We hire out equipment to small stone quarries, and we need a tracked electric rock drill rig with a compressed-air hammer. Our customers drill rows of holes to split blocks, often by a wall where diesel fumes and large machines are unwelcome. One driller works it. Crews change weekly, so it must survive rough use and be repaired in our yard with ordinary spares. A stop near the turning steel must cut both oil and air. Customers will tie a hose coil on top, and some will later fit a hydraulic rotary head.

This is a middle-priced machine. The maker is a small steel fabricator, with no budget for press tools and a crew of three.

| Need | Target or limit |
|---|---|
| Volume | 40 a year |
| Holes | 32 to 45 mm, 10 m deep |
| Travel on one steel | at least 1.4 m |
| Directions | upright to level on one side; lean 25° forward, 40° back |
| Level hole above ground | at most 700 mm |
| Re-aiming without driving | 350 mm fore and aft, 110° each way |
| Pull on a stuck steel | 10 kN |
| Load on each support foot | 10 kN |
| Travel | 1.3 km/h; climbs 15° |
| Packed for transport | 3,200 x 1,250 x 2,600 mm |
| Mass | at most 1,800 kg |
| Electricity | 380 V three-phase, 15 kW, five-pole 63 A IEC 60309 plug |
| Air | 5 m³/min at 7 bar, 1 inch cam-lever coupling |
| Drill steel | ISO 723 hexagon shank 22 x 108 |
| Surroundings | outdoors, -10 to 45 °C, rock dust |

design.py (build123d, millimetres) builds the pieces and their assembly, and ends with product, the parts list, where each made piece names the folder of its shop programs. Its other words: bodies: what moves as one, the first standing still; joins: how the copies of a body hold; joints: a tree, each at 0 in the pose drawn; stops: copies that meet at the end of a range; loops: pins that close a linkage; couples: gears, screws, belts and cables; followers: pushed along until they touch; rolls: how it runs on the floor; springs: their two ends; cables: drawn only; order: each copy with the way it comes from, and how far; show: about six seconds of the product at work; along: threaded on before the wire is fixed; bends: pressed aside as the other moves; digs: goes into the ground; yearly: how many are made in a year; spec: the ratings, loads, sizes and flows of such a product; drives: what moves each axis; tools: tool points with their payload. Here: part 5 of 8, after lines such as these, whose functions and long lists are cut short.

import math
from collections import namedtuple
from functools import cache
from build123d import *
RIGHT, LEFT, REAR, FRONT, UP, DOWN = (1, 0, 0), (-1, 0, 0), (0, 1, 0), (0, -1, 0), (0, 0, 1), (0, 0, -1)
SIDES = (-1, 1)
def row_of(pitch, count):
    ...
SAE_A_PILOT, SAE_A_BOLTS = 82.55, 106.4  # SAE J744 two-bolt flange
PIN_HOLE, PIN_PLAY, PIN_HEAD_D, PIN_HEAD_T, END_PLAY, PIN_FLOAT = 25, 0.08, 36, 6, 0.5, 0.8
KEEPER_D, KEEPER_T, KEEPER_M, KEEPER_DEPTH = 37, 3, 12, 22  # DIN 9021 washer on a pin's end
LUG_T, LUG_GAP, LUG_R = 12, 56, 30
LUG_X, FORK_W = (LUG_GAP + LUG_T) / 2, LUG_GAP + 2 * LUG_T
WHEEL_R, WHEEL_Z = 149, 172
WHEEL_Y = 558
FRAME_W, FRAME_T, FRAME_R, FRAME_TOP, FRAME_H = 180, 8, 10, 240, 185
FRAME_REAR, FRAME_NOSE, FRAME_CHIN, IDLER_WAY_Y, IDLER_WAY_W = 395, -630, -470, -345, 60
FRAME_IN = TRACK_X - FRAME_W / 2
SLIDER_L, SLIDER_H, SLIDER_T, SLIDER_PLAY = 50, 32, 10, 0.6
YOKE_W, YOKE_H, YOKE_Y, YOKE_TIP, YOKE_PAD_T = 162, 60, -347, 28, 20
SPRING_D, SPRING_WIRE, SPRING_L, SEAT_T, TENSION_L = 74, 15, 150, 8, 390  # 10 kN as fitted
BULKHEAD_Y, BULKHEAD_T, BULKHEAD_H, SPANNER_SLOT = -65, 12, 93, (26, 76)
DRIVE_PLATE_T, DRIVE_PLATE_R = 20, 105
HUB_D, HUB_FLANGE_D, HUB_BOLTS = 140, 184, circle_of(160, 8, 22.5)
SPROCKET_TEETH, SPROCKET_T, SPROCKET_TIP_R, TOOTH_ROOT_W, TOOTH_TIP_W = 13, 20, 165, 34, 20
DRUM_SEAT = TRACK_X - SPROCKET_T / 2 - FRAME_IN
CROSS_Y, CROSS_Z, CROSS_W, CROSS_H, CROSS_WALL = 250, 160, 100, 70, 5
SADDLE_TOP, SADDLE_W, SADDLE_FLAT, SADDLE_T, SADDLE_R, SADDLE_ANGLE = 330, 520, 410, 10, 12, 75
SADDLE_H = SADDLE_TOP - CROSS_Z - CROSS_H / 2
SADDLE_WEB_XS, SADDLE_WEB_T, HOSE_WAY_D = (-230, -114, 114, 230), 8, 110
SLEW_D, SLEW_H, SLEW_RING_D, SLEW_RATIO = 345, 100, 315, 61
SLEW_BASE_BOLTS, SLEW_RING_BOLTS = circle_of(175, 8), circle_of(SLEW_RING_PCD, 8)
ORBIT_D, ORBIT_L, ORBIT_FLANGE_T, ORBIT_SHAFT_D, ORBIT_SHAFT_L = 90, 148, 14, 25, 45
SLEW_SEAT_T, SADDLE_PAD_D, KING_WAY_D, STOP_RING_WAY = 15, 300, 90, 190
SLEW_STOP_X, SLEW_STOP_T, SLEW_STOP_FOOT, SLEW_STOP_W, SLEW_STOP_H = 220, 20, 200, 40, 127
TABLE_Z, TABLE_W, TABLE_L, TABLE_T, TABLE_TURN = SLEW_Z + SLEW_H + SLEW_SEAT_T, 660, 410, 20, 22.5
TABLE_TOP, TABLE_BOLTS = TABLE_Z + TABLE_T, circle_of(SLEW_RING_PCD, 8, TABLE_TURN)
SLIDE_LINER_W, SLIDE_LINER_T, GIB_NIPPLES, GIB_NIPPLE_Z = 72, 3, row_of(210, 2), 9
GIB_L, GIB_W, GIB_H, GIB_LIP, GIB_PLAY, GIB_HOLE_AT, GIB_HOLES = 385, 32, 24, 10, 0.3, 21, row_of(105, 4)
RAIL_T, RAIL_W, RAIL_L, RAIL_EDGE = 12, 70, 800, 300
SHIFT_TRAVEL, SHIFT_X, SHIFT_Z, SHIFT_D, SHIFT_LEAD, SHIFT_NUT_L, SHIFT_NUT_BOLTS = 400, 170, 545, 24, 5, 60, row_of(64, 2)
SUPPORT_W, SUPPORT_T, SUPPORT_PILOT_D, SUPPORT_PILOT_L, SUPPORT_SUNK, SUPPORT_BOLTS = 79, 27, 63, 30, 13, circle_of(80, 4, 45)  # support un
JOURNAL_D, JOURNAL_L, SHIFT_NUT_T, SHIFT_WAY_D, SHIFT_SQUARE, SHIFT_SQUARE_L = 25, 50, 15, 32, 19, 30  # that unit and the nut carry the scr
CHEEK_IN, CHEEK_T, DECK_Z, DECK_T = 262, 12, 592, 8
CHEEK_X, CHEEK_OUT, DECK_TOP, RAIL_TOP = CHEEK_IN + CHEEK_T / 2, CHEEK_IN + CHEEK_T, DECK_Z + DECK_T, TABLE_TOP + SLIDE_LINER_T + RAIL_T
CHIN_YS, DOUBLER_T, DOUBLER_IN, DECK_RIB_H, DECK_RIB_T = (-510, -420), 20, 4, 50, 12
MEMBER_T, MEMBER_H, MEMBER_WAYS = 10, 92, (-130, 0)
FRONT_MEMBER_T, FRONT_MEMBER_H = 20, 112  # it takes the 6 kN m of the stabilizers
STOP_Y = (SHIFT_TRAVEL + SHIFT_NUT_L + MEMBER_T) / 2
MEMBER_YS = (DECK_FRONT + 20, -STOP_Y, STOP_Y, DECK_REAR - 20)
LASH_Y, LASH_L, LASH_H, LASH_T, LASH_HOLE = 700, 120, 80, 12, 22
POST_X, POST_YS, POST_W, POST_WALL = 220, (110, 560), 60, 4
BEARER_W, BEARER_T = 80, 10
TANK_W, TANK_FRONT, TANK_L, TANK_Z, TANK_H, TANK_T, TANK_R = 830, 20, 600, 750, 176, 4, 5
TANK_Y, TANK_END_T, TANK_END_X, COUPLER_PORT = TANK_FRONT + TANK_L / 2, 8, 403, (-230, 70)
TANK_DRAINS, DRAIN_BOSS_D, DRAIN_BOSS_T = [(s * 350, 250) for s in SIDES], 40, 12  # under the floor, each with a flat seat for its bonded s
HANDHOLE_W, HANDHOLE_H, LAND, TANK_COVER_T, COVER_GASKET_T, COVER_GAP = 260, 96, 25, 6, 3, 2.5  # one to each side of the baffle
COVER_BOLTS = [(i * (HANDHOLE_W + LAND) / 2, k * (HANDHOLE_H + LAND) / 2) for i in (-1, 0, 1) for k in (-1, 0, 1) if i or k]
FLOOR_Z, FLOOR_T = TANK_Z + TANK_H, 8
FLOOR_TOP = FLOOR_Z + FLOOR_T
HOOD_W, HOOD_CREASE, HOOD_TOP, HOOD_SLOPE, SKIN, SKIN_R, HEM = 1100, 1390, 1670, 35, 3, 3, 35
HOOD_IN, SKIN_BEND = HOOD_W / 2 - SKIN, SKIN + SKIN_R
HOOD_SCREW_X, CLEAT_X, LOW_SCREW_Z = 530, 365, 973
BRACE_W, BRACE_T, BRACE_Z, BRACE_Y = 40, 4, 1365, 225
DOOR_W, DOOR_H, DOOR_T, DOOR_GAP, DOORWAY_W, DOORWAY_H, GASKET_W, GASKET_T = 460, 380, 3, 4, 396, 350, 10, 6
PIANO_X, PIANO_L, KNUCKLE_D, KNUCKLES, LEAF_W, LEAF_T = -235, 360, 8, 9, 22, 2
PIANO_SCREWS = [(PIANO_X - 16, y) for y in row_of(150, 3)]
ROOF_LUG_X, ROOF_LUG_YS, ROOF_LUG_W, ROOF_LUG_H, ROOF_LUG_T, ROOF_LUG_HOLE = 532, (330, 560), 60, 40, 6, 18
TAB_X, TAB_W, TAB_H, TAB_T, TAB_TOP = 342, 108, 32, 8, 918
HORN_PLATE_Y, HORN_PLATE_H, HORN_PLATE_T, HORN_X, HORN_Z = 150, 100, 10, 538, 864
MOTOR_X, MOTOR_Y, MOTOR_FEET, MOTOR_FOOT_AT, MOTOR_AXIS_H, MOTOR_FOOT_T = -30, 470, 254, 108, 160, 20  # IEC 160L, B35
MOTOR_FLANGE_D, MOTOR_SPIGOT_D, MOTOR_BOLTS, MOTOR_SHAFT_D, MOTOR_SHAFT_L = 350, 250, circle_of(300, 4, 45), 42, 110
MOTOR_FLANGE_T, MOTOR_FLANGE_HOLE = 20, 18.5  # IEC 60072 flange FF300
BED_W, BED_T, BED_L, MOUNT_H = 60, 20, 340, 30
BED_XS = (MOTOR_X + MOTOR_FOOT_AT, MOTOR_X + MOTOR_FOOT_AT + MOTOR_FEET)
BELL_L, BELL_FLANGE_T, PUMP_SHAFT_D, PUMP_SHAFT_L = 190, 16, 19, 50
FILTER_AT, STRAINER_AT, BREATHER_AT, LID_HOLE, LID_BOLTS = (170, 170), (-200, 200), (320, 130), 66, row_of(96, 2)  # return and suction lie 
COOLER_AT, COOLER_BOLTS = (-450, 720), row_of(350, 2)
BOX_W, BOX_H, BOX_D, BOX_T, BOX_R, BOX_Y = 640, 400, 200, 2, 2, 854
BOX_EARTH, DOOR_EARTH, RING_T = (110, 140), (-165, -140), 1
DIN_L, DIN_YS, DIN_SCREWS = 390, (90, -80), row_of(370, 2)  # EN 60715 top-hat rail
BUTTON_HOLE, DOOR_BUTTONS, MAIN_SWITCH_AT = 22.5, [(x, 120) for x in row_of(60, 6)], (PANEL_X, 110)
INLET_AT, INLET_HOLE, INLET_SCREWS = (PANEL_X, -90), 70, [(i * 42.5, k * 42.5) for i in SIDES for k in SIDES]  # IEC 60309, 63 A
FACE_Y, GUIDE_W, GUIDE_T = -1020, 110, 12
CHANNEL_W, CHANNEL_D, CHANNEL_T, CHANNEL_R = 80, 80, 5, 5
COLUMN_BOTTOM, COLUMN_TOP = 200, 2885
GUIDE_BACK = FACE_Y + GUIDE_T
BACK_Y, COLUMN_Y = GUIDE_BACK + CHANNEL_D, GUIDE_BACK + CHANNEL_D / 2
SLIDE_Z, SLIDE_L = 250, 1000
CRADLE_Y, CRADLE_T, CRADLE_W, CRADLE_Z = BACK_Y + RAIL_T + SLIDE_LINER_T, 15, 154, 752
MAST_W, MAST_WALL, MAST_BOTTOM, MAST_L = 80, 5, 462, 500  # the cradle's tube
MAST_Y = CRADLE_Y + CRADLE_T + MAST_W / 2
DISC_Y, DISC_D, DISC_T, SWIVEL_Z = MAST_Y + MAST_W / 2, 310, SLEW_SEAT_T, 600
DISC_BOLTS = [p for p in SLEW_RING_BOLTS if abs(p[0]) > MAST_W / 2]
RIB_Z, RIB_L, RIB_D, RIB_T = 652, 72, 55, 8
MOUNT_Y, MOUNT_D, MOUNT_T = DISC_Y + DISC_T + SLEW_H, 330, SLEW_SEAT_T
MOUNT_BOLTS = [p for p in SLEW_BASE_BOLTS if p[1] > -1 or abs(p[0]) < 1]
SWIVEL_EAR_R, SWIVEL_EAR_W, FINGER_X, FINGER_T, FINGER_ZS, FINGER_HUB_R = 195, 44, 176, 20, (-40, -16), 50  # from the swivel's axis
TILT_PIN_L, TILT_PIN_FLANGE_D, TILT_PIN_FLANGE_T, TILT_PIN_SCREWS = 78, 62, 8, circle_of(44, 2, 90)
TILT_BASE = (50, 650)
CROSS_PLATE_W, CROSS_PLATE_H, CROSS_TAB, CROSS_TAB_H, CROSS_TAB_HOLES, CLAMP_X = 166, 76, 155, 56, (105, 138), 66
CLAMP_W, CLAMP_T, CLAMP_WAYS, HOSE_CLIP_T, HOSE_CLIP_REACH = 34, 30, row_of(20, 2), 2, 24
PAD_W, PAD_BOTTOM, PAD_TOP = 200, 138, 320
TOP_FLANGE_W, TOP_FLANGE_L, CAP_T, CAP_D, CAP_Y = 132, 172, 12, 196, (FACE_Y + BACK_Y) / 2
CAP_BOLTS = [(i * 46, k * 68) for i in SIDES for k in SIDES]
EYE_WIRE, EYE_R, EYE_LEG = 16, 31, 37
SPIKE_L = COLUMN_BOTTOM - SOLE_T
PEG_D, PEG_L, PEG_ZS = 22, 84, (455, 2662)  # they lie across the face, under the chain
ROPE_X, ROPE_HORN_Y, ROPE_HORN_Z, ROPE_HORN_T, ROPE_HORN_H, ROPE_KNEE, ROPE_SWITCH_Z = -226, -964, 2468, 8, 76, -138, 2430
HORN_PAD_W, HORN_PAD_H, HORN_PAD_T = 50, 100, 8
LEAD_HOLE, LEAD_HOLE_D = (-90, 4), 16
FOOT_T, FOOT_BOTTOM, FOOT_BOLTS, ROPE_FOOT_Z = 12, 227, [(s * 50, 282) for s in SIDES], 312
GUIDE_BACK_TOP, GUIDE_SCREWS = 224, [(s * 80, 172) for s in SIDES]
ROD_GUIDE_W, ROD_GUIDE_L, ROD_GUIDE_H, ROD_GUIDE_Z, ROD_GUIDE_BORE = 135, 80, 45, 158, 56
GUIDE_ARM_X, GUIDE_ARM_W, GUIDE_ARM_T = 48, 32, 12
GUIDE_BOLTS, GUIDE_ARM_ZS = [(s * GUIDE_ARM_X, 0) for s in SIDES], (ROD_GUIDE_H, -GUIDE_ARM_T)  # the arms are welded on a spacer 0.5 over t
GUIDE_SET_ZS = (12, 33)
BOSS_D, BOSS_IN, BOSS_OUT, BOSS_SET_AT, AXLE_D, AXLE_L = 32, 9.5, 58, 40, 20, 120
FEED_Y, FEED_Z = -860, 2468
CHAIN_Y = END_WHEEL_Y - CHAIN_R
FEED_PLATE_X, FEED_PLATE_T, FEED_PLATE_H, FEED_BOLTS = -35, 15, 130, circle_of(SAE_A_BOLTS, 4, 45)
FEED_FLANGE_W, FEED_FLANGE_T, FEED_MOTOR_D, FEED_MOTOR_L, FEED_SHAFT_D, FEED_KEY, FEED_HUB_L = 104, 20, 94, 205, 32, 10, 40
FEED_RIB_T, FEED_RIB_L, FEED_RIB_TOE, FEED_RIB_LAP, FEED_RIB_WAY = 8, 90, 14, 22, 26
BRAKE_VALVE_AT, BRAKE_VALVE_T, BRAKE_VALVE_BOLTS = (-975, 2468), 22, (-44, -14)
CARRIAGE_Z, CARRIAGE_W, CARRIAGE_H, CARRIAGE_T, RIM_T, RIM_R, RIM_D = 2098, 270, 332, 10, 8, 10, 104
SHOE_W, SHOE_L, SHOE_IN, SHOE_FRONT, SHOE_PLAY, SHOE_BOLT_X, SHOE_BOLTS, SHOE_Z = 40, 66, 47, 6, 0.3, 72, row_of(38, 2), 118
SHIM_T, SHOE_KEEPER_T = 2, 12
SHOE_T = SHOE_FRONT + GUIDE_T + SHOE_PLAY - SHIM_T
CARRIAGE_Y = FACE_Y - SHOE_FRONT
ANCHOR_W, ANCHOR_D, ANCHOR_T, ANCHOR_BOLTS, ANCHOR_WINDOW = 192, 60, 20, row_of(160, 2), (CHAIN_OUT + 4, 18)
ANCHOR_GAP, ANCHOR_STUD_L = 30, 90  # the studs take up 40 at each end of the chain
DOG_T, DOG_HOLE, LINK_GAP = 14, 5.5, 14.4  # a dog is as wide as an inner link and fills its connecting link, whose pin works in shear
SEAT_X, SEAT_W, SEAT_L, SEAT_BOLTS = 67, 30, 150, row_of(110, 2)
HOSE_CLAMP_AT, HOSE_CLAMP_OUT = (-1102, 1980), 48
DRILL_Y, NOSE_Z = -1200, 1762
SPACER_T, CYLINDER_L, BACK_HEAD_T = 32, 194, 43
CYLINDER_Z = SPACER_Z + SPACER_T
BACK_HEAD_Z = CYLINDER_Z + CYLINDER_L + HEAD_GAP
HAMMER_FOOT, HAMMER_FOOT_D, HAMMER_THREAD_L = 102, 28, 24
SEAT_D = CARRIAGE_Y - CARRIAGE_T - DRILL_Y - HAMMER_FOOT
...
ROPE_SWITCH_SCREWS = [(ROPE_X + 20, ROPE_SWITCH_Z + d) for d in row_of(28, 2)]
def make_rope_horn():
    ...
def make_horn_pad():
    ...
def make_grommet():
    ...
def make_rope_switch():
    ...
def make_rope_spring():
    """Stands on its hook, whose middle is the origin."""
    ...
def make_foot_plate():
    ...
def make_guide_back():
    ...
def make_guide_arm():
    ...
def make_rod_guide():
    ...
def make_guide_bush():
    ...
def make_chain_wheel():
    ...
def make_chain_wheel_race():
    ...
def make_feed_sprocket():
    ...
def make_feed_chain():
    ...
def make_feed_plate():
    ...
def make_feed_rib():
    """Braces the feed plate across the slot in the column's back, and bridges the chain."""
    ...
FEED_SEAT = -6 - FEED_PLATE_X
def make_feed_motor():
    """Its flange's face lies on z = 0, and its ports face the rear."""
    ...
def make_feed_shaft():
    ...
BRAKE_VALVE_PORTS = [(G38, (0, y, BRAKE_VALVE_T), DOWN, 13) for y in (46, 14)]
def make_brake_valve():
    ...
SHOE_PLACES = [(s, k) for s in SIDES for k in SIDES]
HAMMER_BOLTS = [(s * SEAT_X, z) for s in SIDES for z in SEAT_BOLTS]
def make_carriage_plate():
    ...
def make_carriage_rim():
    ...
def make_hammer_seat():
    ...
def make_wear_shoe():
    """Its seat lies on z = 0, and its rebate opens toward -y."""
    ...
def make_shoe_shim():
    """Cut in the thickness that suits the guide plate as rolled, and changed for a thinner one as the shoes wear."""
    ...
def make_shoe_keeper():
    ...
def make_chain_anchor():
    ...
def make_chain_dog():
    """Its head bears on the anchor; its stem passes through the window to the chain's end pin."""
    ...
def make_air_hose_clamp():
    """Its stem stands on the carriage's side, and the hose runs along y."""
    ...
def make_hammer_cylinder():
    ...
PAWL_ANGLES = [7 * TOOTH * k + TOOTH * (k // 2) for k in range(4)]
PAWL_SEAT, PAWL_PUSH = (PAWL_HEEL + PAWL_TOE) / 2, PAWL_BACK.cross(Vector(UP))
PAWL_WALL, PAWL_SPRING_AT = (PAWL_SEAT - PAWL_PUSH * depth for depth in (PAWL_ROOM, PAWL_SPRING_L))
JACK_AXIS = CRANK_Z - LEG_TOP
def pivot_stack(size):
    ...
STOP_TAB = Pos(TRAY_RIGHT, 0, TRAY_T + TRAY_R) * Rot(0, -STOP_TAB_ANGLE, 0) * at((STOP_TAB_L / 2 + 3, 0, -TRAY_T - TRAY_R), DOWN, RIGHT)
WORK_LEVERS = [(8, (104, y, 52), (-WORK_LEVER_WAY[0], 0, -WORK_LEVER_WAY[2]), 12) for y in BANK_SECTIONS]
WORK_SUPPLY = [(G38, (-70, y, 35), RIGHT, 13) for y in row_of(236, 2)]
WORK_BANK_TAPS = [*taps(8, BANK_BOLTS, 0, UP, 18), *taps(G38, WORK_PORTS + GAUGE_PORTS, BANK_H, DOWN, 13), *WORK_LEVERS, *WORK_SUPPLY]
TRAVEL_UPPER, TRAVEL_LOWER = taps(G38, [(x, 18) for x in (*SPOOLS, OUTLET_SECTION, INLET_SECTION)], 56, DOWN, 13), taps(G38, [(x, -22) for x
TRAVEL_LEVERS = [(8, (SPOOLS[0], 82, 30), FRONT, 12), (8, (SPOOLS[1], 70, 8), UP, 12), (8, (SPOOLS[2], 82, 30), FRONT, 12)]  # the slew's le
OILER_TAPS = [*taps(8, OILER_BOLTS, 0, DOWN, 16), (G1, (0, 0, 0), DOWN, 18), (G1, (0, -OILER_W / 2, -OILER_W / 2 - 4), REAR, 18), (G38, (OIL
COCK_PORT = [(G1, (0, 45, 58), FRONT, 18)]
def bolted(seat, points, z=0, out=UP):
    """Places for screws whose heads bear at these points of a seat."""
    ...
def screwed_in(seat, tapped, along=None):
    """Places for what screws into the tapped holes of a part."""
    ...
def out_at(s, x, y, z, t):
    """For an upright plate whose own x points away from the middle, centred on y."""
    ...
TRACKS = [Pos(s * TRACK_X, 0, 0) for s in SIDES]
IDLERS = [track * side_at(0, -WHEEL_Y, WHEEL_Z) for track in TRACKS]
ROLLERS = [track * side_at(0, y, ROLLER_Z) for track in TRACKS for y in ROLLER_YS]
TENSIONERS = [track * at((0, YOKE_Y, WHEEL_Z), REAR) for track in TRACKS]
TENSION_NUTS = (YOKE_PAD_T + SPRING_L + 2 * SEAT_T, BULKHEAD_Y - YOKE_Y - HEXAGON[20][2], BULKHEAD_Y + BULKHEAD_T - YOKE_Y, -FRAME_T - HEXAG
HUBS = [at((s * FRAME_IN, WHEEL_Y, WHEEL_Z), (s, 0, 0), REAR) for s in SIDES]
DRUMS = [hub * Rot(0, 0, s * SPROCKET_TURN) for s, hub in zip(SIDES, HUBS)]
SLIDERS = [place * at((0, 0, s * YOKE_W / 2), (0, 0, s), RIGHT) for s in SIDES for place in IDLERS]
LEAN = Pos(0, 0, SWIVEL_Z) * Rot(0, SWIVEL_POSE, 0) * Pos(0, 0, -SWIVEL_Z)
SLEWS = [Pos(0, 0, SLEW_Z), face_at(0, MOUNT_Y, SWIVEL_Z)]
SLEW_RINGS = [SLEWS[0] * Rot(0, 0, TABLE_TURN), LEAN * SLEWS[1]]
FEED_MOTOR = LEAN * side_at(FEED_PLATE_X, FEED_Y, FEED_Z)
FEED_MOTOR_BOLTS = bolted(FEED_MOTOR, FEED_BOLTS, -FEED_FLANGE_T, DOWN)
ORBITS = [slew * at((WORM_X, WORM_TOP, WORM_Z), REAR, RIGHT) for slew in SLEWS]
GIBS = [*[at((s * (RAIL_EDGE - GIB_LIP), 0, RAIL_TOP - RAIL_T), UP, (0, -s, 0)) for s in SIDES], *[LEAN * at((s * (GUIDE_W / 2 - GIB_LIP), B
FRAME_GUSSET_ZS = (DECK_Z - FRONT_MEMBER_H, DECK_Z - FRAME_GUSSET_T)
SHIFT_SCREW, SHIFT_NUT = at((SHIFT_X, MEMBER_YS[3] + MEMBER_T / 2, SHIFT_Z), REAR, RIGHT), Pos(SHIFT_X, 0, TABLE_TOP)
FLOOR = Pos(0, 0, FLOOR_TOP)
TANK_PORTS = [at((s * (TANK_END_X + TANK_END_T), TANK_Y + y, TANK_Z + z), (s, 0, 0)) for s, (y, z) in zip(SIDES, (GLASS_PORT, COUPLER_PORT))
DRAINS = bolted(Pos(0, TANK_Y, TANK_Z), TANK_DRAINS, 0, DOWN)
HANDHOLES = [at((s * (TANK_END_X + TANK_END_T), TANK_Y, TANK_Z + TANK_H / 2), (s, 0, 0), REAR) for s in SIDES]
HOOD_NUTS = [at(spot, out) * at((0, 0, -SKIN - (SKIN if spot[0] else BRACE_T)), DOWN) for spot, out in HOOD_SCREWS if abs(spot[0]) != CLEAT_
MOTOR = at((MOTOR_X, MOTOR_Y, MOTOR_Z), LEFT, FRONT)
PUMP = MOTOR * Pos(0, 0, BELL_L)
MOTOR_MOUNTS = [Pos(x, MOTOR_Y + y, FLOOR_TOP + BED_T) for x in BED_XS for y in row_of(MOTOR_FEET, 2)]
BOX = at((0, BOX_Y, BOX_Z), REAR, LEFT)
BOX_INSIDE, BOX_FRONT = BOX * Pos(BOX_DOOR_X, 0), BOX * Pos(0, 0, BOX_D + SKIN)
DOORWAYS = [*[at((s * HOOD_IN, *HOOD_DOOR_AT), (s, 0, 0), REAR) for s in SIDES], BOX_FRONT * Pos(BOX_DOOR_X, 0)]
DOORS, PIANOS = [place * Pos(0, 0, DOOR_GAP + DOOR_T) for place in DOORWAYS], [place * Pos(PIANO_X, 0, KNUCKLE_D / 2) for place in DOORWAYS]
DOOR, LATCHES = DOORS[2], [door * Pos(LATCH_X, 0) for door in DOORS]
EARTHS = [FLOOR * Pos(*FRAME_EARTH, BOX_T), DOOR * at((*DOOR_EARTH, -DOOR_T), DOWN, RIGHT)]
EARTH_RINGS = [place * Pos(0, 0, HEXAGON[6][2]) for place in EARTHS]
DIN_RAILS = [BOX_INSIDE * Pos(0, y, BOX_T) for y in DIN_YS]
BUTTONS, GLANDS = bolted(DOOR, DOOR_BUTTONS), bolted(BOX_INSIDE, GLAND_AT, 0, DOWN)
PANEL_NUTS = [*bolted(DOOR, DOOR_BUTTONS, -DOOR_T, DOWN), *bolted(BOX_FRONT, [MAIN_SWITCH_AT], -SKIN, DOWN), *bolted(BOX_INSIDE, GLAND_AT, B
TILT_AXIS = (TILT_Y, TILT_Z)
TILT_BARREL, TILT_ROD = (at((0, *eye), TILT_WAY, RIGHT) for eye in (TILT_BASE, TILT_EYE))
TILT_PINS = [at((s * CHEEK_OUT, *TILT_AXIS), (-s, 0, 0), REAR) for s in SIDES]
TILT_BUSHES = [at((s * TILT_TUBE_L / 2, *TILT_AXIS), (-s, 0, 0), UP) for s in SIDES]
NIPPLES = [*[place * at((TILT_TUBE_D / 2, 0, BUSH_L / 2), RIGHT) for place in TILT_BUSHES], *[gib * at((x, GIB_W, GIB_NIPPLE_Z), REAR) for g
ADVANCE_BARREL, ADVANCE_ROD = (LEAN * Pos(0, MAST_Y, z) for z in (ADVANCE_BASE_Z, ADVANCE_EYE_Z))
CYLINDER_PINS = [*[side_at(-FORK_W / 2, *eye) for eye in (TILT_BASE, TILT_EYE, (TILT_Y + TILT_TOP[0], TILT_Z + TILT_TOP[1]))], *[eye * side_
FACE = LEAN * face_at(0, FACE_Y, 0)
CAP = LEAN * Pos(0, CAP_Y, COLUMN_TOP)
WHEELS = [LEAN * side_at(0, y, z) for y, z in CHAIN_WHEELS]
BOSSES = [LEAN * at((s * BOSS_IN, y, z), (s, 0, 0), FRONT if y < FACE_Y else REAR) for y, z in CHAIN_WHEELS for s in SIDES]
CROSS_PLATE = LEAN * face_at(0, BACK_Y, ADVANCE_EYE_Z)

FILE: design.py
HOSE_CLAMPS = [CROSS_PLATE * Pos(s * CLAMP_X, 0) for s in SIDES]
HOSE_CLIPS = [CROSS_PLATE * at((CROSS_TAB_HOLES[0], 0, -RAIL_T), DOWN, RIGHT), CROSS_PLATE * Pos(CROSS_TAB_HOLES[1], 0)]
BRAKE_VALVE = LEAN * side_at(CHANNEL_W / 2, *BRAKE_VALVE_AT)
ROPE_HORN = LEAN * face_at(0, ROPE_HORN_Y, ROPE_HORN_Z)
ROPE_SWITCH = LEAN * face_at(ROPE_X, ROPE_HORN_Y - ROPE_HORN_T, ROPE_SWITCH_Z)
ROPE_SPRING = LEAN * Pos(ROPE_X, FACE_Y - FOOT_T / 2, ROPE_FOOT_Z + 11)
ROD_GUIDE = LEAN * Pos(0, DRILL_Y, ROD_GUIDE_Z)
CARRIAGE = LEAN * face_at(0, CARRIAGE_Y, CARRIAGE_Z)
CHAIN_ENDS = [LEAN * Pos(0, CHAIN_Y, CARRIAGE_Z) * Rot(0, 90 + 90 * k, 0) * Pos(0, 0, RIM_T - CARRIAGE_H / 2) for k in SIDES]
ANCHORS = [place * Pos(0, 0, ANCHOR_GAP) for place in CHAIN_ENDS]
ANCHOR_NUTS = [place for z, out in ((0, UP), (-RIM_T, DOWN)) for seat in CHAIN_ENDS for place in bolted(seat, [(x, 0) for x in ANCHOR_BOLTS], z, out)]
SHOES = [CARRIAGE * at((s * SHOE_IN, k * SHOE_Z, 0), DOWN, (0, s, 0)) for s, k in SHOE_PLACES]
AIR_CLAMP = LEAN * side_at(CARRIAGE_W / 2, *HOSE_CLAMP_AT)


def on_drill(z):
    return LEAN * Pos(0, DRILL_Y, z)


CHEST_Z = CYLINDER_Z + BORE_L
RATCHET_Z, HAMMER_TOP = CHEST_Z + CHEST_T + COVER_T, BACK_HEAD_Z + BACK_HEAD_T
PAWLS = [on_drill(RATCHET_Z + RATCHET_T - PAWL_H - 0.2) * Rot(0, 0, a) for a in PAWL_ANGLES]
PAWL_SPRINGS = [pawl * at(PAWL_SPRING_AT + (0, 0, PAWL_H / 2), PAWL_PUSH) for pawl in PAWLS]
STRAPS = [on_drill(NOSE_Z + STRAP_Z) * at((s * (STRAP_FLAT + STRAP_T), 0, 0), (-s, 0, 0), DOWN) for s in SIDES]
STRAP_SEATS = [place * at((0, 0, 0), DOWN) for place in STRAPS]
INLET = on_drill(HAMMER_TOP) * Pos(0, INLET_Y, 0)
HAMMER_TAIL_AT = INLET * Pos(0, 0, INLET_L + COUPLING_L) * Rot(0, 0, 32)

ARMS = [Pos(s * HINGE_X, HINGE_Y, 0) * Rot(0, 0, 90 - s * (90 + ARM_POSE)) for s in SIDES]
HINGE_PINS = [arm * Pos(0, 0, HINGE_LOW) for arm in ARMS]
HINGE_WASHERS = [pin * Pos(0, 0, HINGE_TOP - HINGE_LOW + PIN_FLOAT) for pin in HINGE_PINS]
STOP_ASIDE = (ARM_W + STOP_D) / 2
HINGE_STOPS = [place for s, arm in zip(SIDES, ARMS) for place in (arm * Rot(0, 0, s * ARM_BACK) * Pos(STOP_AT, s * STOP_ASIDE, HINGE_LOW + HINGE_T), Pos(s * (HINGE_X - STOP_ASIDE), HINGE_Y - STOP_AT, HINGE_LOW + HINGE_T))]
LEGS = [arm * Pos(ARM_L, 0, 0) for arm in ARMS]
LEG_PIN_SEATS = [leg * at((d, s * (LEG_FORK / 2 + LEG_PLATE_T + BAND_T), ARM_Z), (0, -s, 0), UP) for s, leg in zip(SIDES, LEGS) for d in LEG_PINS]
JACKS = [leg * Pos(0, 0, LEG_TOP) * Rot(0, 0, 90 - 90 * s) for s, leg in zip(SIDES, LEGS)]
PINIONS = [jack * at((0, 0, JACK_AXIS), FRONT, DOWN) for jack in JACKS]
CLIPS = [place * at((CLIP_TIP, 0, CLIP_Y), LEFT, REAR) for place in PINIONS]
LEG_CLIPS = [place * at((s * CLIP_TIP, 0, LEG_CLIP_AT), (-s, 0, 0), REAR) for place, s in zip(LEG_PIN_SEATS, 2 * SIDES)]

# Shoulder, elbow and travel valve arm: the post's foot, its height, where the sleeve's slot faces, and where the swing begins.
PIVOT_SIZES = (HEAVY, LIGHT, LIGHT)
PIVOTS = [((SHOULDER_X, SHOULDER_Y, HINGE_TOP), SHOULDER_POST_H, 90, -90), ((ELBOW_X, CONSOLE_Y, ELBOW_Z), ELBOW_POST_H, 180, -45), ((VALVE_ARM_X, VALVE_ARM_Y, DECK_TOP), VALVE_POST_H, 0, 0)]
POSTS = [Pos(foot) * Rot(0, 0, slot + start + size.swing / 2) for (foot, _, slot, start), size in zip(PIVOTS, PIVOT_SIZES)]
SLEEVES = [Pos(foot) * Pos(0, 0, height + size.flange) * Rot(0, 0, slot) for (foot, height, slot, _), size in zip(PIVOTS, PIVOT_SIZES)]
SWING_STOPS = [post * at((size.sleeve / 2, 0, pivot[1] + size.flange + size.stop_z), LEFT) for post, pivot, size in zip(POSTS, PIVOTS, PIVOT_SIZES)]
PIVOT_CAPS = [sleeve * Pos(0, 0, pivot_stack(size) - size.flange) for sleeve, size in zip(SLEEVES, PIVOT_SIZES)]
TRAY = at((UPRIGHT_X, CONSOLE_Y, TRAY_Z), DOWN, RIGHT)
WORK_BANK, STOP_BOX = Pos(UPRIGHT_X + BANK_X, CONSOLE_Y, TRAY_Z), TRAY * STOP_TAB
OILER = Pos(UPRIGHT_X + OILER_X, CONSOLE_Y, UPRIGHT_Z - OILER_PLATE_T)
AIR_STOP = screwed_in(OILER, COCK_PORT, UP)[0]
OILER_TAIL_AT = screwed_in(OILER, OILER_TAPS[3:4], DOWN)[0] * Rot(0, 0, -15)
TRAVEL_BANK = face_at(VALVE_ARM_X - VALVE_POST_AT, VALVE_ARM_Y - TUBE_W / 2 - VALVE_PLATE_T, VALVE_BANK_Z)
STOP_BOXES = [STOP_BOX, at((VALVE_ARM_X - VALVE_POST_AT, VALVE_ARM_Y + TUBE_W / 2, TRAVEL_STOP_Z), REAR, LEFT)]

ELBOW_HEIGHTS = (31, 60, 190)
SHORT_ELBOWS = [*screwed_in(TRAVEL_BANK, TRAVEL_LOWER, FRONT), *screwed_in(TILT_BARREL, TILT_PORTS, (0, -1, 1)),
                *screwed_in(ADVANCE_BARREL, ADVANCE_PORTS[:1], (0, 1, -1)), *screwed_in(ADVANCE_BARREL, ADVANCE_PORTS[1:], DOWN),
                *screwed_in(BRAKE_VALVE, BRAKE_VALVE_PORTS[:1], (1, -0.8, 0)), *screwed_in(BRAKE_VALVE, BRAKE_VALVE_PORTS[1:], FRONT), on_drill(HAMMER_TOP) * Rot(0, 0, 37)]
MIDDLE_ELBOWS = [*screwed_in(TRAVEL_BANK, TRAVEL_UPPER, FRONT), *screwed_in(WORK_BANK, WORK_BANK_TAPS[4:8], LEFT), *screwed_in(WORK_BANK, WORK_SUPPLY, DOWN), *screwed_in(OILER, OILER_TAPS[4:], (0, -1, -1))]
TALL_ELBOWS = screwed_in(WORK_BANK, WORK_BANK_TAPS[8:12], LEFT)
GAUGES = screwed_in(WORK_BANK, WORK_BANK_TAPS[12:15], RIGHT)
LEVERS = [*screwed_in(TRAVEL_BANK, TRAVEL_LEVERS), *screwed_in(WORK_BANK, WORK_LEVERS)]

KEEPERS = [*[pin * Pos(0, 0, FORK_W + PIN_FLOAT) for pin in CYLINDER_PINS], SHIFT_SCREW * Pos(0, 0, JOURNAL_L + SHIFT_SQUARE_L + END_PLAY), FEED_MOTOR * Pos(0, 0, FEED_SEAT + FEED_HUB_L)]

if __name__ == "__main__":
    assembly = Compound(children=[
        # Undercarriage
        *[track * at((0, 0, FRAME_TOP), DOWN, REAR) * make_track_frame() for track in TRACKS],  # Track frame
        *[track * face_at(0, y, WHEEL_Z) * make_bulkhead() for y in (BULKHEAD_Y + BULKHEAD_T, FRAME_REAR - BULKHEAD_T / 2) for track in TRACKS],  # Bulkhead
        *[side_at(s * (FRAME_IN - DRIVE_PLATE_T / 2) - DRIVE_PLATE_T / 2, WHEEL_Y, WHEEL_Z) * make_drive_plate() for s in SIDES],  # Drive plate
        *[side_at(-FRAME_IN, s * CROSS_Y, CROSS_Z) * make_cross_beam() for s in SIDES],  # Cross beam
        at((0, 0, SADDLE_TOP), DOWN, RIGHT) * make_saddle(),  # Saddle-1
        *[side_at(x - SADDLE_WEB_T / 2, 0, SADDLE_TOP - SADDLE_H) * make_saddle_web() for x in SADDLE_WEB_XS],  # Saddle web
        Pos(0, 0, SADDLE_TOP) * make_saddle_pad(),  # Saddle pad-1
        side_at(SLEW_STOP_X, 0, SADDLE_TOP) * make_slew_stop(),  # Slew stop-1
        *[track * face_at(0, YOKE_Y, WHEEL_Z) * make_idler_yoke() for track in TRACKS],  # Idler yoke
        *[track * face_at(0, YOKE_Y + YOKE_PAD_T, WHEEL_Z) * make_yoke_pad() for track in TRACKS],  # Yoke pad
        *[place * at((0, 0, TENSION_NUTS[-1] - 3), DOWN) * make_stud(20, TENSION_L) for place in TENSIONERS],  # Tension bolt
        *[place * Pos(0, 0, YOKE_PAD_T + SEAT_T) * make_washer(SPRING_D, SPRING_D - 2 * SPRING_WIRE, SPRING_L) for place in TENSIONERS],  # Recoil spring
        *[place * at((0, 0, z), out) * make_spring_seat() for z, out in ((YOKE_PAD_T, UP), (TENSION_NUTS[0], DOWN)) for place in TENSIONERS],  # Spring seat
        *[place * Pos(0, 0, z) * make_nut(20) for z in TENSION_NUTS for place in TENSIONERS],  # Tension nut
        *[place * make_idler() for place in IDLERS],  # Idler
        *[place * make_idler_axle() for place in IDLERS],  # Idler axle
        *[place * make_idler_slider() for place in SLIDERS],  # Idler slider
        *[place * Pos(0, 0, SLIDER_T) * make_cap_screw(16, 40) for place in SLIDERS],  # Idler screw
        *[place * make_roller() for place in ROLLERS],  # Bottom roller
        *[place * make_roller_axle() for place in ROLLERS],  # Roller axle
        *[place * at((0, 0, s * FRAME_W / 2), (0, 0, s)) * make_hex_bolt(12, 30) for s in SIDES for place in ROLLERS],  # Roller bolt
        *[hub * make_travel_motor() for hub in HUBS],  # Travel motor
        *[drum * make_travel_drum() for drum in DRUMS],  # Travel drum
        *[place * make_cap_screw(10, 35) for hub in HUBS for place in bolted(hub, HUB_BOLTS, -DRIVE_PLATE_T, DOWN)],  # Travel motor screw
        *[drum * Pos(0, 0, DRUM_SEAT) * make_track_sprocket() for drum in DRUMS],  # Track sprocket
        *[place * make_cap_screw(10, 35) for drum in DRUMS for place in bolted(drum, HUB_BOLTS, DRUM_SEAT + SPROCKET_T)],  # Sprocket screw
        *[track * Pos(0, 0, WHEEL_Z) * make_track() for track in TRACKS],  # Rubber track
        # Slewing drives
        *[place * make_slew_housing() for place in SLEWS],  # Slewing drive housing
        *[place * make_slew_seal() for place in SLEWS],  # Slewing drive seal
        *[place * make_slew_ring() for place in SLEW_RINGS],  # Slewing ring
        *[place * make_slew_worm() for place in ORBITS],  # Slewing worm
        *[place * make_orbital_motor() for place in ORBITS],  # Orbital motor
        *[place * make_orbital_shaft() for place in ORBITS],  # Orbital motor shaft
        *[place * make_hex_bolt(12, 30) for seat in ORBITS for place in bolted(seat, [(x, 0) for x in row_of(SAE_A_BOLTS, 2)], ORBIT_FLANGE_T)],  # Orbital motor bolt
        *[place * make_cap_screw(16, 55) for place in bolted(SLEWS[0], SLEW_BASE_BOLTS, -SLEW_SEAT_T - SADDLE_T, DOWN)],  # Saddle screw
        *[place * make_cap_screw(16, 40) for place in bolted(SLEWS[1], MOUNT_BOLTS, -MOUNT_T, DOWN)],  # Slewing drive screw
        *[place * make_hex_bolt(16, 65) for place in bolted(Pos(0, 0, TABLE_TOP), TABLE_BOLTS)],  # Turntable bolt
        *[place * make_hex_bolt(16, 45) for place in bolted(SLEW_RINGS[1], DISC_BOLTS, SLEW_H + DISC_T)],  # Slewing ring bolt
        # Turntable and upper frame
        Pos(0, 0, TABLE_Z) * make_turntable(),  # Turntable-1
        at((0, 0, TABLE_Z), DOWN, RIGHT) * make_stop_ring(),  # Stop ring-1
        *[place * Pos(0, 0, -SLIDE_LINER_T) * make_slide_liner() for place in GIBS],  # Slide liner
        *[place * make_gib() for place in GIBS],  # Gib
        *[place * make_cap_screw(10, 40) for gib in GIBS for place in bolted(gib, [(x, GIB_HOLE_AT) for x in GIB_HOLES], GIB_H)],  # Gib screw
        SHIFT_NUT * make_shift_nut(),  # Shift nut-1
        *[place * make_hex_bolt(10, 30) for place in bolted(SHIFT_NUT, [(x, 0) for x in SHIFT_NUT_BOLTS], 15)],  # Shift nut bolt
        SHIFT_SCREW * make_shift_screw(),  # Shift screw-1
        SHIFT_SCREW * make_shift_bearing(),  # Shift bearing-1
        SHIFT_SCREW * make_shift_bearing_race(),  # Shift bearing race-1
        *[place * make_cap_screw(8, 25) for place in bolted(SHIFT_SCREW, SUPPORT_BOLTS, SUPPORT_T - SUPPORT_SUNK)],  # Shift bearing screw
        SHIFT_SCREW * Pos(0, 0, SUPPORT_T) * make_shift_lock_nut(),  # Shift lock nut-1
        SHIFT_SCREW * Pos(0, 0, JOURNAL_L) * make_handwheel(),  # Handwheel-1
        *[face_at(s * (RAIL_EDGE - RAIL_W / 2), RAIL_L / 2, RAIL_TOP - RAIL_T / 2) * make_shift_rail() for s in SIDES],  # Shift rail
        *[side_at(s * CHEEK_X - CHEEK_T / 2, *TILT_AXIS) * make_frame_side() for s in SIDES],  # Frame side
        *[side_at(s * (CHEEK_IN - DOUBLER_T / 2) - DOUBLER_T / 2, *TILT_AXIS) * make_frame_doubler() for s in SIDES],  # Frame doubler
        face_at(0, MEMBER_YS[0] + FRONT_MEMBER_T / 2, DECK_Z) * make_front_member(),  # Front member-1
        *[Pos(s * (CHEEK_IN - DOUBLER_T), MEMBER_YS[0] - FRONT_MEMBER_T / 2, z) * Rot(0, 0, 225 - 45 * s) * make_frame_gusset() for s in SIDES for z in FRAME_GUSSET_ZS],  # Frame gusset
        *[face_at(0, y + MEMBER_T / 2, DECK_Z) * make_cross_member() for y in MEMBER_YS[1:3]],  # Cross member
        face_at(0, MEMBER_YS[3] + MEMBER_T / 2, DECK_Z) * make_rear_member(),  # Rear member-1
        Pos(0, 0, DECK_Z) * make_deck(),  # Deck-1
        *[face_at(s * LUG_X, STOP_Y - MEMBER_T / 2, DECK_Z - DECK_RIB_H / 2) * make_deck_rib() for s in SIDES],  # Deck rib
        *[side_at(s * LUG_X - LUG_T / 2, *TILT_BASE) * make_deck_lug() for s in SIDES],  # Deck lug
        *[out_at(s, CHEEK_OUT, LASH_Y, DECK_Z, LASH_T) * make_lashing_lug() for s in SIDES],  # Lashing lug
        *[Pos(s * POST_X, y, DECK_TOP) * make_tank_post() for s in SIDES for y in POST_YS],  # Tank post

        *[face_at(s * POST_X, TANK_FRONT + TANK_L - TANK_T - TANK_R, TANK_Z - BEARER_T / 2) * make_tank_bearer() for s in SIDES],  # Tank bearer
        # Tank and hood
        Pos(0, TANK_Y, TANK_Z) * make_tank_shell(),  # Tank shell-1
        *[place * make_drain_boss() for place in DRAINS],  # Drain boss
        side_at(-TANK_END_X - TANK_END_T, TANK_Y, TANK_Z) * make_tank_end_left(),  # Tank end left-1
        side_at(TANK_END_X, TANK_Y, TANK_Z) * make_tank_end_right(),  # Tank end right-1
        *[place * make_cover_gasket() for place in HANDHOLES],  # Cover gasket
        *[place * Pos(0, 0, COVER_GAP) * make_tank_cover() for place in HANDHOLES],  # Tank cover
        *[place * make_hex_bolt(8, 16) for seat in HANDHOLES for place in bolted(seat, COVER_BOLTS, COVER_GAP + TANK_COVER_T)],  # Tank cover bolt
        side_at(-TANK_T / 2, TANK_Y, TANK_Z) * make_tank_baffle(),  # Tank baffle-1
        Pos(0, 0, FLOOR_Z) * make_hood_floor(),  # Hood floor-1
        face_at(TAB_X, TANK_FRONT, TAB_TOP) * make_tank_tab(),  # Tank tab-1
        face_at(TANK_END_X + TANK_END_T, HORN_PLATE_Y + HORN_PLATE_T / 2, FLOOR_Z) * make_horn_plate(),  # Horn plate-1
        side_at(HORN_X, HORN_PLATE_Y, HORN_Z) * make_cable_horn(),  # Cable horn-1
        *[face_at(x, MOTOR_Y, FLOOR_TOP + BED_T / 2) * make_motor_bed() for x in BED_XS],  # Motor bed
        *[side_at(s * CLEAT_X, SKIN, FLOOR_TOP) * make_hood_cleat() for s in SIDES],  # Hood cleat
        side_at(-HOOD_IN, 0, FLOOR_TOP) * make_hood_side_left(),  # Hood side left-1
        at((HOOD_IN, 0, FLOOR_TOP), LEFT, FRONT) * make_hood_side_right(),  # Hood side right-1
        *[place * make_hood_brace() for place in (side_at(0, SKIN, BRACE_Z - BRACE_W / 2), at((0, BRACE_Y - BRACE_W / 2, HOOD_TOP - SKIN), RIGHT, DOWN))],  # Hood brace
        *[place * make_clinch_nut() for place in HOOD_NUTS],  # Hood nut
        *[place * make_hex_bolt(8, 12) for place in bolted(FLOOR, FOOT_SCREWS, SKIN)],  # Hood foot bolt
        HOOD_FRONT_AT * make_hood_front(),  # Hood front-1
        HOOD_FRONT_AT * make_notch_trim(),  # Notch trim-1
        HOOD_ROOF_AT * make_hood_roof(),  # Hood roof-1
        *[side_at(s * ROOF_LUG_X - ROOF_LUG_T / 2, y, HOOD_TOP) * make_roof_lug() for s in SIDES for y in ROOF_LUG_YS],  # Roof lug
        *[at(spot, out) * make_button_screw(12) for spot, out in HOOD_SCREWS],  # Hood screw
        *[door * Pos(0, 0, -DOOR_T) * make_hood_door() for door in DOORS[:2]],  # Hood door
        *[door * Pos(0, 0, -DOOR_T - GASKET_T) * make_door_gasket() for door in DOORS],  # Door gasket
        *[place * make_door_hinge_leaf() for place in PIANOS],  # Door hinge leaf
        *[place * make_door_hinge_flap() for place in PIANOS],  # Door hinge flap
        *[place * make_button_screw(10) for seat in DOORWAYS for place in bolted(seat, PIANO_SCREWS, LEAF_T)],  # Door hinge screw
        *[place * make_clinch_nut() for seat in DOORWAYS for place in bolted(seat, PIANO_SCREWS, -SKIN, DOWN)],  # Door hinge nut
        *[place * make_latch_body() for place in LATCHES],  # Latch body
        *[place * make_latch_spindle() for place in LATCHES],  # Latch spindle
        *[place * make_latch_tongue() for place in LATCHES],  # Latch tongue
        *[place * at((0, 0, -LATCH_L - TONGUE_T - 0.1), DOWN) * make_hex_bolt(6, 10) for place in LATCHES],  # Latch screw
        # Power unit
        *[place * make_motor_mount() for place in MOTOR_MOUNTS],  # Motor mount
        MOTOR * make_electric_motor(),  # Electric motor-1
        MOTOR * make_motor_rotor(),  # Motor rotor-1
        *[place * Pos(0, 0, MOUNT_H + MOTOR_FOOT_T) * make_hex_bolt(12, 35) for place in MOTOR_MOUNTS],  # Motor foot bolt
        MOTOR * make_coupling(),  # Coupling-1
        MOTOR * make_bell_housing(),  # Bell housing-1
        *[place * make_hex_bolt(16, 60) for place in bolted(MOTOR, MOTOR_BOLTS, BELL_FLANGE_T)],  # Bell housing bolt
        *[place * make_nut(16, insert=True) for place in bolted(MOTOR, MOTOR_BOLTS, -MOTOR_FLANGE_T, DOWN)],  # Bell housing nut
        PUMP * make_pump(),  # Pump-1
        PUMP * make_pump_shaft(),  # Pump shaft-1
        *[place * make_hex_bolt(10, 30) for place in bolted(PUMP, [(x, 0) for x in row_of(SAE_A_BOLTS, 2)], 14)],  # Pump bolt
        FLOOR * Pos(FILTER_AT) * make_return_filter(),  # Return filter-1
        FLOOR * Pos(STRAINER_AT) * make_suction_strainer(),  # Suction strainer-1
        *[place * make_hex_bolt(8, 20) for place in bolted(FLOOR, LID_SCREWS, 10)],  # Tank lid bolt
        FLOOR * Pos(BREATHER_AT) * make_breather(),  # Filler breather-1
        TANK_PORTS[0] * make_sight_glass(),  # Sight glass-1
        TANK_PORTS[1] * make_return_coupler(),  # Return coupler-1
        *[place * Pos(0, 0, DRAIN_BOSS_T) * make_drain_plug() for place in DRAINS],  # Drain plug
        FLOOR * Pos(COOLER_AT) * make_oil_cooler(),  # Oil cooler-1
        *[place * make_hex_bolt(8, 12) for place in bolted(FLOOR, COOLER_SCREWS, 4)],  # Cooler bolt
        # Electrical box
        BOX * make_electrical_box(),  # Electrical box-1
        *[BOX * side_at(s * (BOX_W - BOX_T) / 2 - BOX_T / 2, 0, 0) * make_box_side() for s in SIDES],  # Box side
        BOX * Pos(0, 0, BOX_D) * make_door_frame(),  # Door frame-1
        *[place * make_hex_bolt(8, 12) for place in bolted(FLOOR, BOX_SCREWS, BOX_T)],  # Box bolt
        *[place * make_din_rail() for place in DIN_RAILS],  # DIN rail
        *[place * make_cap_screw(5, 12) for rail in DIN_RAILS for place in bolted(rail, [(x, 0) for x in DIN_SCREWS], 1)],  # DIN rail screw
        *[place * make_nut(5, insert=True) for rail in DIN_RAILS for place in bolted(rail, [(x, 0) for x in DIN_SCREWS], -BOX_T, DOWN)],  # DIN rail nut
        DIN_RAILS[0] * Pos(-150, 0) * make_rail_device(54, 85, 75, 3),  # Motor breaker-1
        *[DIN_RAILS[0] * Pos(x, 0) * make_rail_device(45, 78, 92, 3) for x in row_of(60, 3)],  # Contactor
        DIN_RAILS[0] * Pos(150, 0) * make_rail_device(45, 70, 80, 3),  # Overload relay-1
        DIN_RAILS[1] * Pos(-150, 0) * make_rail_device(22.5, 80, 100, 2),  # Phase relay-1
        DIN_RAILS[1] * Pos(-90, 0) * make_rail_device(40, 90, 100, 4),  # Power supply-1
        DIN_RAILS[1] * Pos(-30, 0) * make_rail_device(22.5, 99, 112, 2),  # Safety relay-1
        DIN_RAILS[1] * Pos(10, 0) * make_rail_device(53, 85, 70, 3),  # Control breaker-1
        DIN_RAILS[1] * Pos(100, 0) * make_rail_device(120, 66, 48, 12),  # Terminal block-1
        *[place * make_gland() for place in GLANDS],  # Cable gland
        DOOR * Pos(0, 0, -DOOR_T) * make_box_door(),  # Box door-1
        EARTHS[0] * at((0, 0, -BOX_T - FLOOR_T), DOWN) * make_hex_bolt(6, 25),  # Frame earth stud-1
        EARTHS[1] * at((0, 0, -DOOR_T), DOWN) * make_hex_bolt(6, 20),  # Door earth stud-1
        *[place * make_nut(6) for place in EARTHS],  # Earth nut
        *[place * make_ring_terminal() for place in EARTH_RINGS],  # Earth terminal
        *[place * Pos(0, 0, RING_T) * make_nut(6, insert=True) for place in EARTH_RINGS],  # Earth lock nut
        BOX_FRONT * Pos(MAIN_SWITCH_AT) * make_panel_device(*SWITCH_HEAD),  # Main switch-1
        BUTTONS[0] * make_panel_device(*PUSH_HEAD),  # Start button-1
        BUTTONS[1] * make_panel_device(*PUSH_HEAD),  # Stop button-1
        BUTTONS[2] * make_panel_device(*PUSH_HEAD),  # Reset button-1
        *[place * make_panel_device(*LAMP_HEAD) for place in BUTTONS[3:5]],  # Signal lamp
        *[place * make_panel_device(*MUSHROOM) for place in (BUTTONS[5], *[box * Pos(0, 0, 52) for box in STOP_BOXES])],  # Emergency stop button
        *[place * make_panel_nut() for place in PANEL_NUTS],  # Panel nut
        BOX_FRONT * Pos(INLET_AT) * make_mains_inlet(),  # Mains inlet-1
        *[place * make_button_screw(16) for place in bolted(BOX_FRONT * Pos(INLET_AT), INLET_SCREWS, 6)],  # Inlet screw
        *[place * make_nut(6, insert=True) for place in bolted(BOX_FRONT * Pos(INLET_AT), INLET_SCREWS, -SKIN, DOWN)],  # Inlet nut
        # Tilt bracket and cradle
        face_at(0, MOUNT_Y + MOUNT_T, SWIVEL_Z) * make_mount_plate(),  # Mount plate-1
        *[side_at(s * LUG_X - LUG_T / 2, *TILT_AXIS) * make_tilt_cheek() for s in SIDES],  # Tilt cheek
        side_at(0, *TILT_AXIS) * make_tilt_tube(),  # Tilt tube-1
        side_at(FINGER_X, *TILT_AXIS) * make_swivel_stop(),  # Swivel stop-1
        *[place * make_tilt_bush() for place in TILT_BUSHES],  # Tilt bush
        *[place * make_grease_nipple() for place in NIPPLES],  # Grease nipple
        *[place * make_tilt_pin() for place in TILT_PINS],  # Tilt pin
        *[place * make_cap_screw(8, 20) for pin in TILT_PINS for place in bolted(pin, TILT_PIN_SCREWS, -TILT_PIN_FLANGE_T, DOWN)],  # Tilt pin screw
        TILT_BARREL * make_tilt_barrel(),  # Tilt cylinder-1
        TILT_ROD * make_tilt_rod(),  # Tilt cylinder rod-1
        *[place * make_cylinder_pin() for place in CYLINDER_PINS],  # Cylinder pin
        *[place * make_washer(KEEPER_D, 13, KEEPER_T) for place in KEEPERS + HINGE_WASHERS],  # Keeper washer
        *[place * Pos(0, 0, KEEPER_T) * make_hex_bolt(KEEPER_M, 20) for place in KEEPERS],  # Keeper bolt
        LEAN * at((0, DISC_Y, SWIVEL_Z), REAR, LEFT) * make_swivel_plate(),  # Swivel plate-1
        LEAN * Pos(0, MAST_Y, MAST_BOTTOM) * make_cradle_tube(),  # Cradle tube-1
        LEAN * face_at(0, CRADLE_Y + CRADLE_T, CRADLE_Z) * make_cradle_plate(),  # Cradle plate-1
        *[LEAN * at((s * MAST_W / 2, DISC_Y, RIB_Z + s * RIB_T / 2), (0, 0, -s), (s, 0, 0)) * make_cradle_rib() for s in SIDES],  # Cradle rib
        ADVANCE_BARREL * make_advance_barrel(),  # Advance cylinder-1
        ADVANCE_ROD * make_advance_rod(),  # Advance cylinder rod-1
        # Column
        LEAN * face_at(0, GUIDE_BACK, 0) * make_guide_plate(),  # Guide plate-1
        LEAN * face_at(0, BACK_Y, COLUMN_BOTTOM) * make_column_channel(),  # Column channel-1
        LEAN * Pos(0, BACK_Y + RAIL_T / 2, SLIDE_Z) * make_slide_bar(),  # Slide bar-1
        CAP * make_top_flange(),  # Top flange-1
        CAP * Pos(0, 0, CAP_T) * make_column_cap(),  # Column cap-1
        CAP * Pos(-EYE_R, 0, 2 * CAP_T) * make_lifting_eye(),  # Lifting eye-1
        *[place * make_hex_bolt(10, 25) for place in bolted(CAP, CAP_BOLTS, 0, DOWN)],  # Cap bolt
        LEAN * Pos(0, COLUMN_Y, SPIKE_L) * make_column_sole(),  # Column sole-1
        LEAN * at((0, COLUMN_Y, SPIKE_L), DOWN) * make_foot_spike(),  # Foot spike-1
        *[LEAN * side_at(-PEG_L / 2, FACE_Y - PEG_D / 2, z) * make_stop_peg() for z in PEG_ZS],  # Stop peg
        *[place * make_axle_boss() for place in BOSSES],  # Axle boss
        CROSS_PLATE * Pos(0, 0, -RAIL_T) * make_cross_plate(),  # Cross plate-1
        *[ADVANCE_ROD * at((s * LUG_X - LUG_T / 2, 0, 0), RIGHT, DOWN) * make_advance_lug() for s in SIDES],  # Advance lug
        *[place * make_hose_clamp() for place in HOSE_CLAMPS],  # Hose clamp
        *[place * Pos(0, 0, CLAMP_T) * make_hex_bolt(8, 40) for place in HOSE_CLAMPS],  # Hose clamp bolt
        *[place * make_hose_clip() for place in HOSE_CLIPS],  # Hose clip
        *[place * Pos(0, 0, HOSE_CLIP_T) * make_hex_bolt(8, 12) for place in HOSE_CLIPS],  # Hose clip bolt
        ROPE_HORN * make_rope_horn(),  # Rope horn-1
        LEAN * side_at(-CHANNEL_W / 2 - HORN_PAD_T, ROPE_HORN_Y - ROPE_HORN_T / 2, ROPE_HORN_Z) * make_horn_pad(),  # Horn pad-1
        ROPE_HORN * Pos(LEAD_HOLE) * make_grommet(),  # Grommet-1
        ROPE_SWITCH * make_rope_switch(),  # Rope switch-1
        *[ROPE_SWITCH * Pos(x - ROPE_X, z - ROPE_SWITCH_Z, 34) * make_cap_screw(5, 40) for x, z in ROPE_SWITCH_SCREWS],  # Rope switch screw
        ROPE_SPRING * make_rope_spring(),  # Rope spring-1
        FACE * Pos(0, FOOT_BOTTOM) * make_foot_plate(),  # Foot plate-1
        *[place * make_hex_bolt(12, 25) for place in bolted(FACE, FOOT_BOLTS, FOOT_T)],  # Foot plate bolt
        FACE * Pos(0, PAD_BOTTOM) * make_guide_back(),  # Guide back-1
        *[place * make_cap_screw(12, 25) for place in bolted(FACE, GUIDE_SCREWS, FOOT_T)],  # Guide back screw
        *[ROD_GUIDE * Pos(x, y, z) * make_guide_arm() for z in GUIDE_ARM_ZS for x, y in GUIDE_BOLTS],  # Guide arm
        ROD_GUIDE * make_rod_guide(),  # Rod guide-1
        *[place * make_hex_bolt(12, 90) for place in bolted(ROD_GUIDE, GUIDE_BOLTS, ROD_GUIDE_H + GUIDE_ARM_T)],  # Rod guide bolt
        *[place * make_nut(12, insert=True) for place in bolted(ROD_GUIDE, GUIDE_BOLTS, -GUIDE_ARM_T, DOWN)],  # Rod guide nut
        ROD_GUIDE * at((0, 0, ROD_GUIDE_H), DOWN) * make_guide_bush(),  # Guide bush-1
        *[ROD_GUIDE * at((0, 0.1 - ROD_GUIDE_BORE / 2 - 12, z), FRONT) * make_set_screw(8, 12) for z in GUIDE_SET_ZS],  # Guide set screw
        # Feed
        *[place * make_chain_wheel() for place in WHEELS],  # Chain wheel
        *[place * make_chain_wheel_race() for place in WHEELS],  # Chain wheel race
        *[place * Pos(0, 0, -AXLE_L / 2) * make_dowel(AXLE_D, AXLE_L) for place in WHEELS],  # Chain wheel axle
        *[place * at((BOSS_D / 2, 0, BOSS_SET_AT), RIGHT) * make_set_screw(6, 6) for place in BOSSES],  # Axle set screw
        FEED_MOTOR * make_feed_plate(),  # Feed plate-1
        *[LEAN * Pos(0, BACK_Y, FEED_Z + k * (FEED_PLATE_H - FEED_RIB_T) / 2 - FEED_RIB_T / 2) * make_feed_rib() for k in SIDES],  # Feed rib
        FEED_MOTOR * make_feed_motor(),  # Feed motor-1
        FEED_MOTOR * make_feed_shaft(),  # Feed shaft-1
        *[place * make_hex_bolt(12, 35) for place in FEED_MOTOR_BOLTS],  # Feed motor bolt
        FEED_MOTOR * Pos(0, 0, -FEED_PLATE_X) * make_feed_sprocket(),  # Feed sprocket-1
        WHEELS[0] * make_feed_chain(),  # Feed chain-1
        BRAKE_VALVE * make_brake_valve(),  # Brake valve-1
        *[place * make_hex_bolt(8, 35) for place in bolted(BRAKE_VALVE, [(0, y) for y in BRAKE_VALVE_BOLTS], BRAKE_VALVE_T)],  # Brake valve bolt
        *[place * make_weld_nut() for place in bolted(BRAKE_VALVE, [(0, y) for y in BRAKE_VALVE_BOLTS], -CHANNEL_T, DOWN)],  # Weld nut
        # Carriage
        CARRIAGE * make_carriage_plate(),  # Carriage plate-1
        *[CARRIAGE * at((0, k * CARRIAGE_H / 2, RIM_D / 2), (0, -k, 0), (k, 0, 0)) * make_carriage_rim() for k in SIDES],  # Carriage rim
        *[LEAN * Pos(s * SEAT_X, DRILL_Y + HAMMER_FOOT + SEAT_D / 2, CARRIAGE_Z) * make_hammer_seat() for s in SIDES],  # Hammer seat
        *[place * make_wear_shoe() for place in SHOES],  # Wear shoe
        *[place * Pos(0, 0, SHOE_T) * make_shoe_shim() for place in SHOES],  # Shoe shim
        *[place * Pos(0, 0, SHOE_T + SHIM_T) * make_shoe_keeper() for place in SHOES],  # Shoe keeper
        *[CARRIAGE * Pos(s * SHOE_BOLT_X, k * SHOE_Z + d, CARRIAGE_T) * make_hex_bolt(10, 40) for s, k in SHOE_PLACES for d in SHOE_BOLTS],  # Wear shoe bolt
        *[place * make_chain_anchor() for place in ANCHORS],  # Chain anchor
        *[place * side_at(-DOG_T / 2, 0, 0) * make_chain_dog() for place in ANCHORS],  # Chain dog
        *[place * make_stud(12, ANCHOR_STUD_L) for anchor in ANCHORS for place in bolted(anchor, [(x, 0) for x in ANCHOR_BOLTS], ANCHOR_T)],  # Anchor bolt
        *[place * make_nut(12) for place in ANCHOR_NUTS],  # Anchor nut
        AIR_CLAMP * make_air_hose_clamp(),  # Air hose clamp-1
        *[place * make_cap_screw(12, 90) for place in bolted(CARRIAGE, HAMMER_BOLTS, 0, DOWN)],  # Hammer screw
        # Top hammer
        on_drill(CYLINDER_Z) * make_hammer_cylinder(),  # Hammer cylinder-1
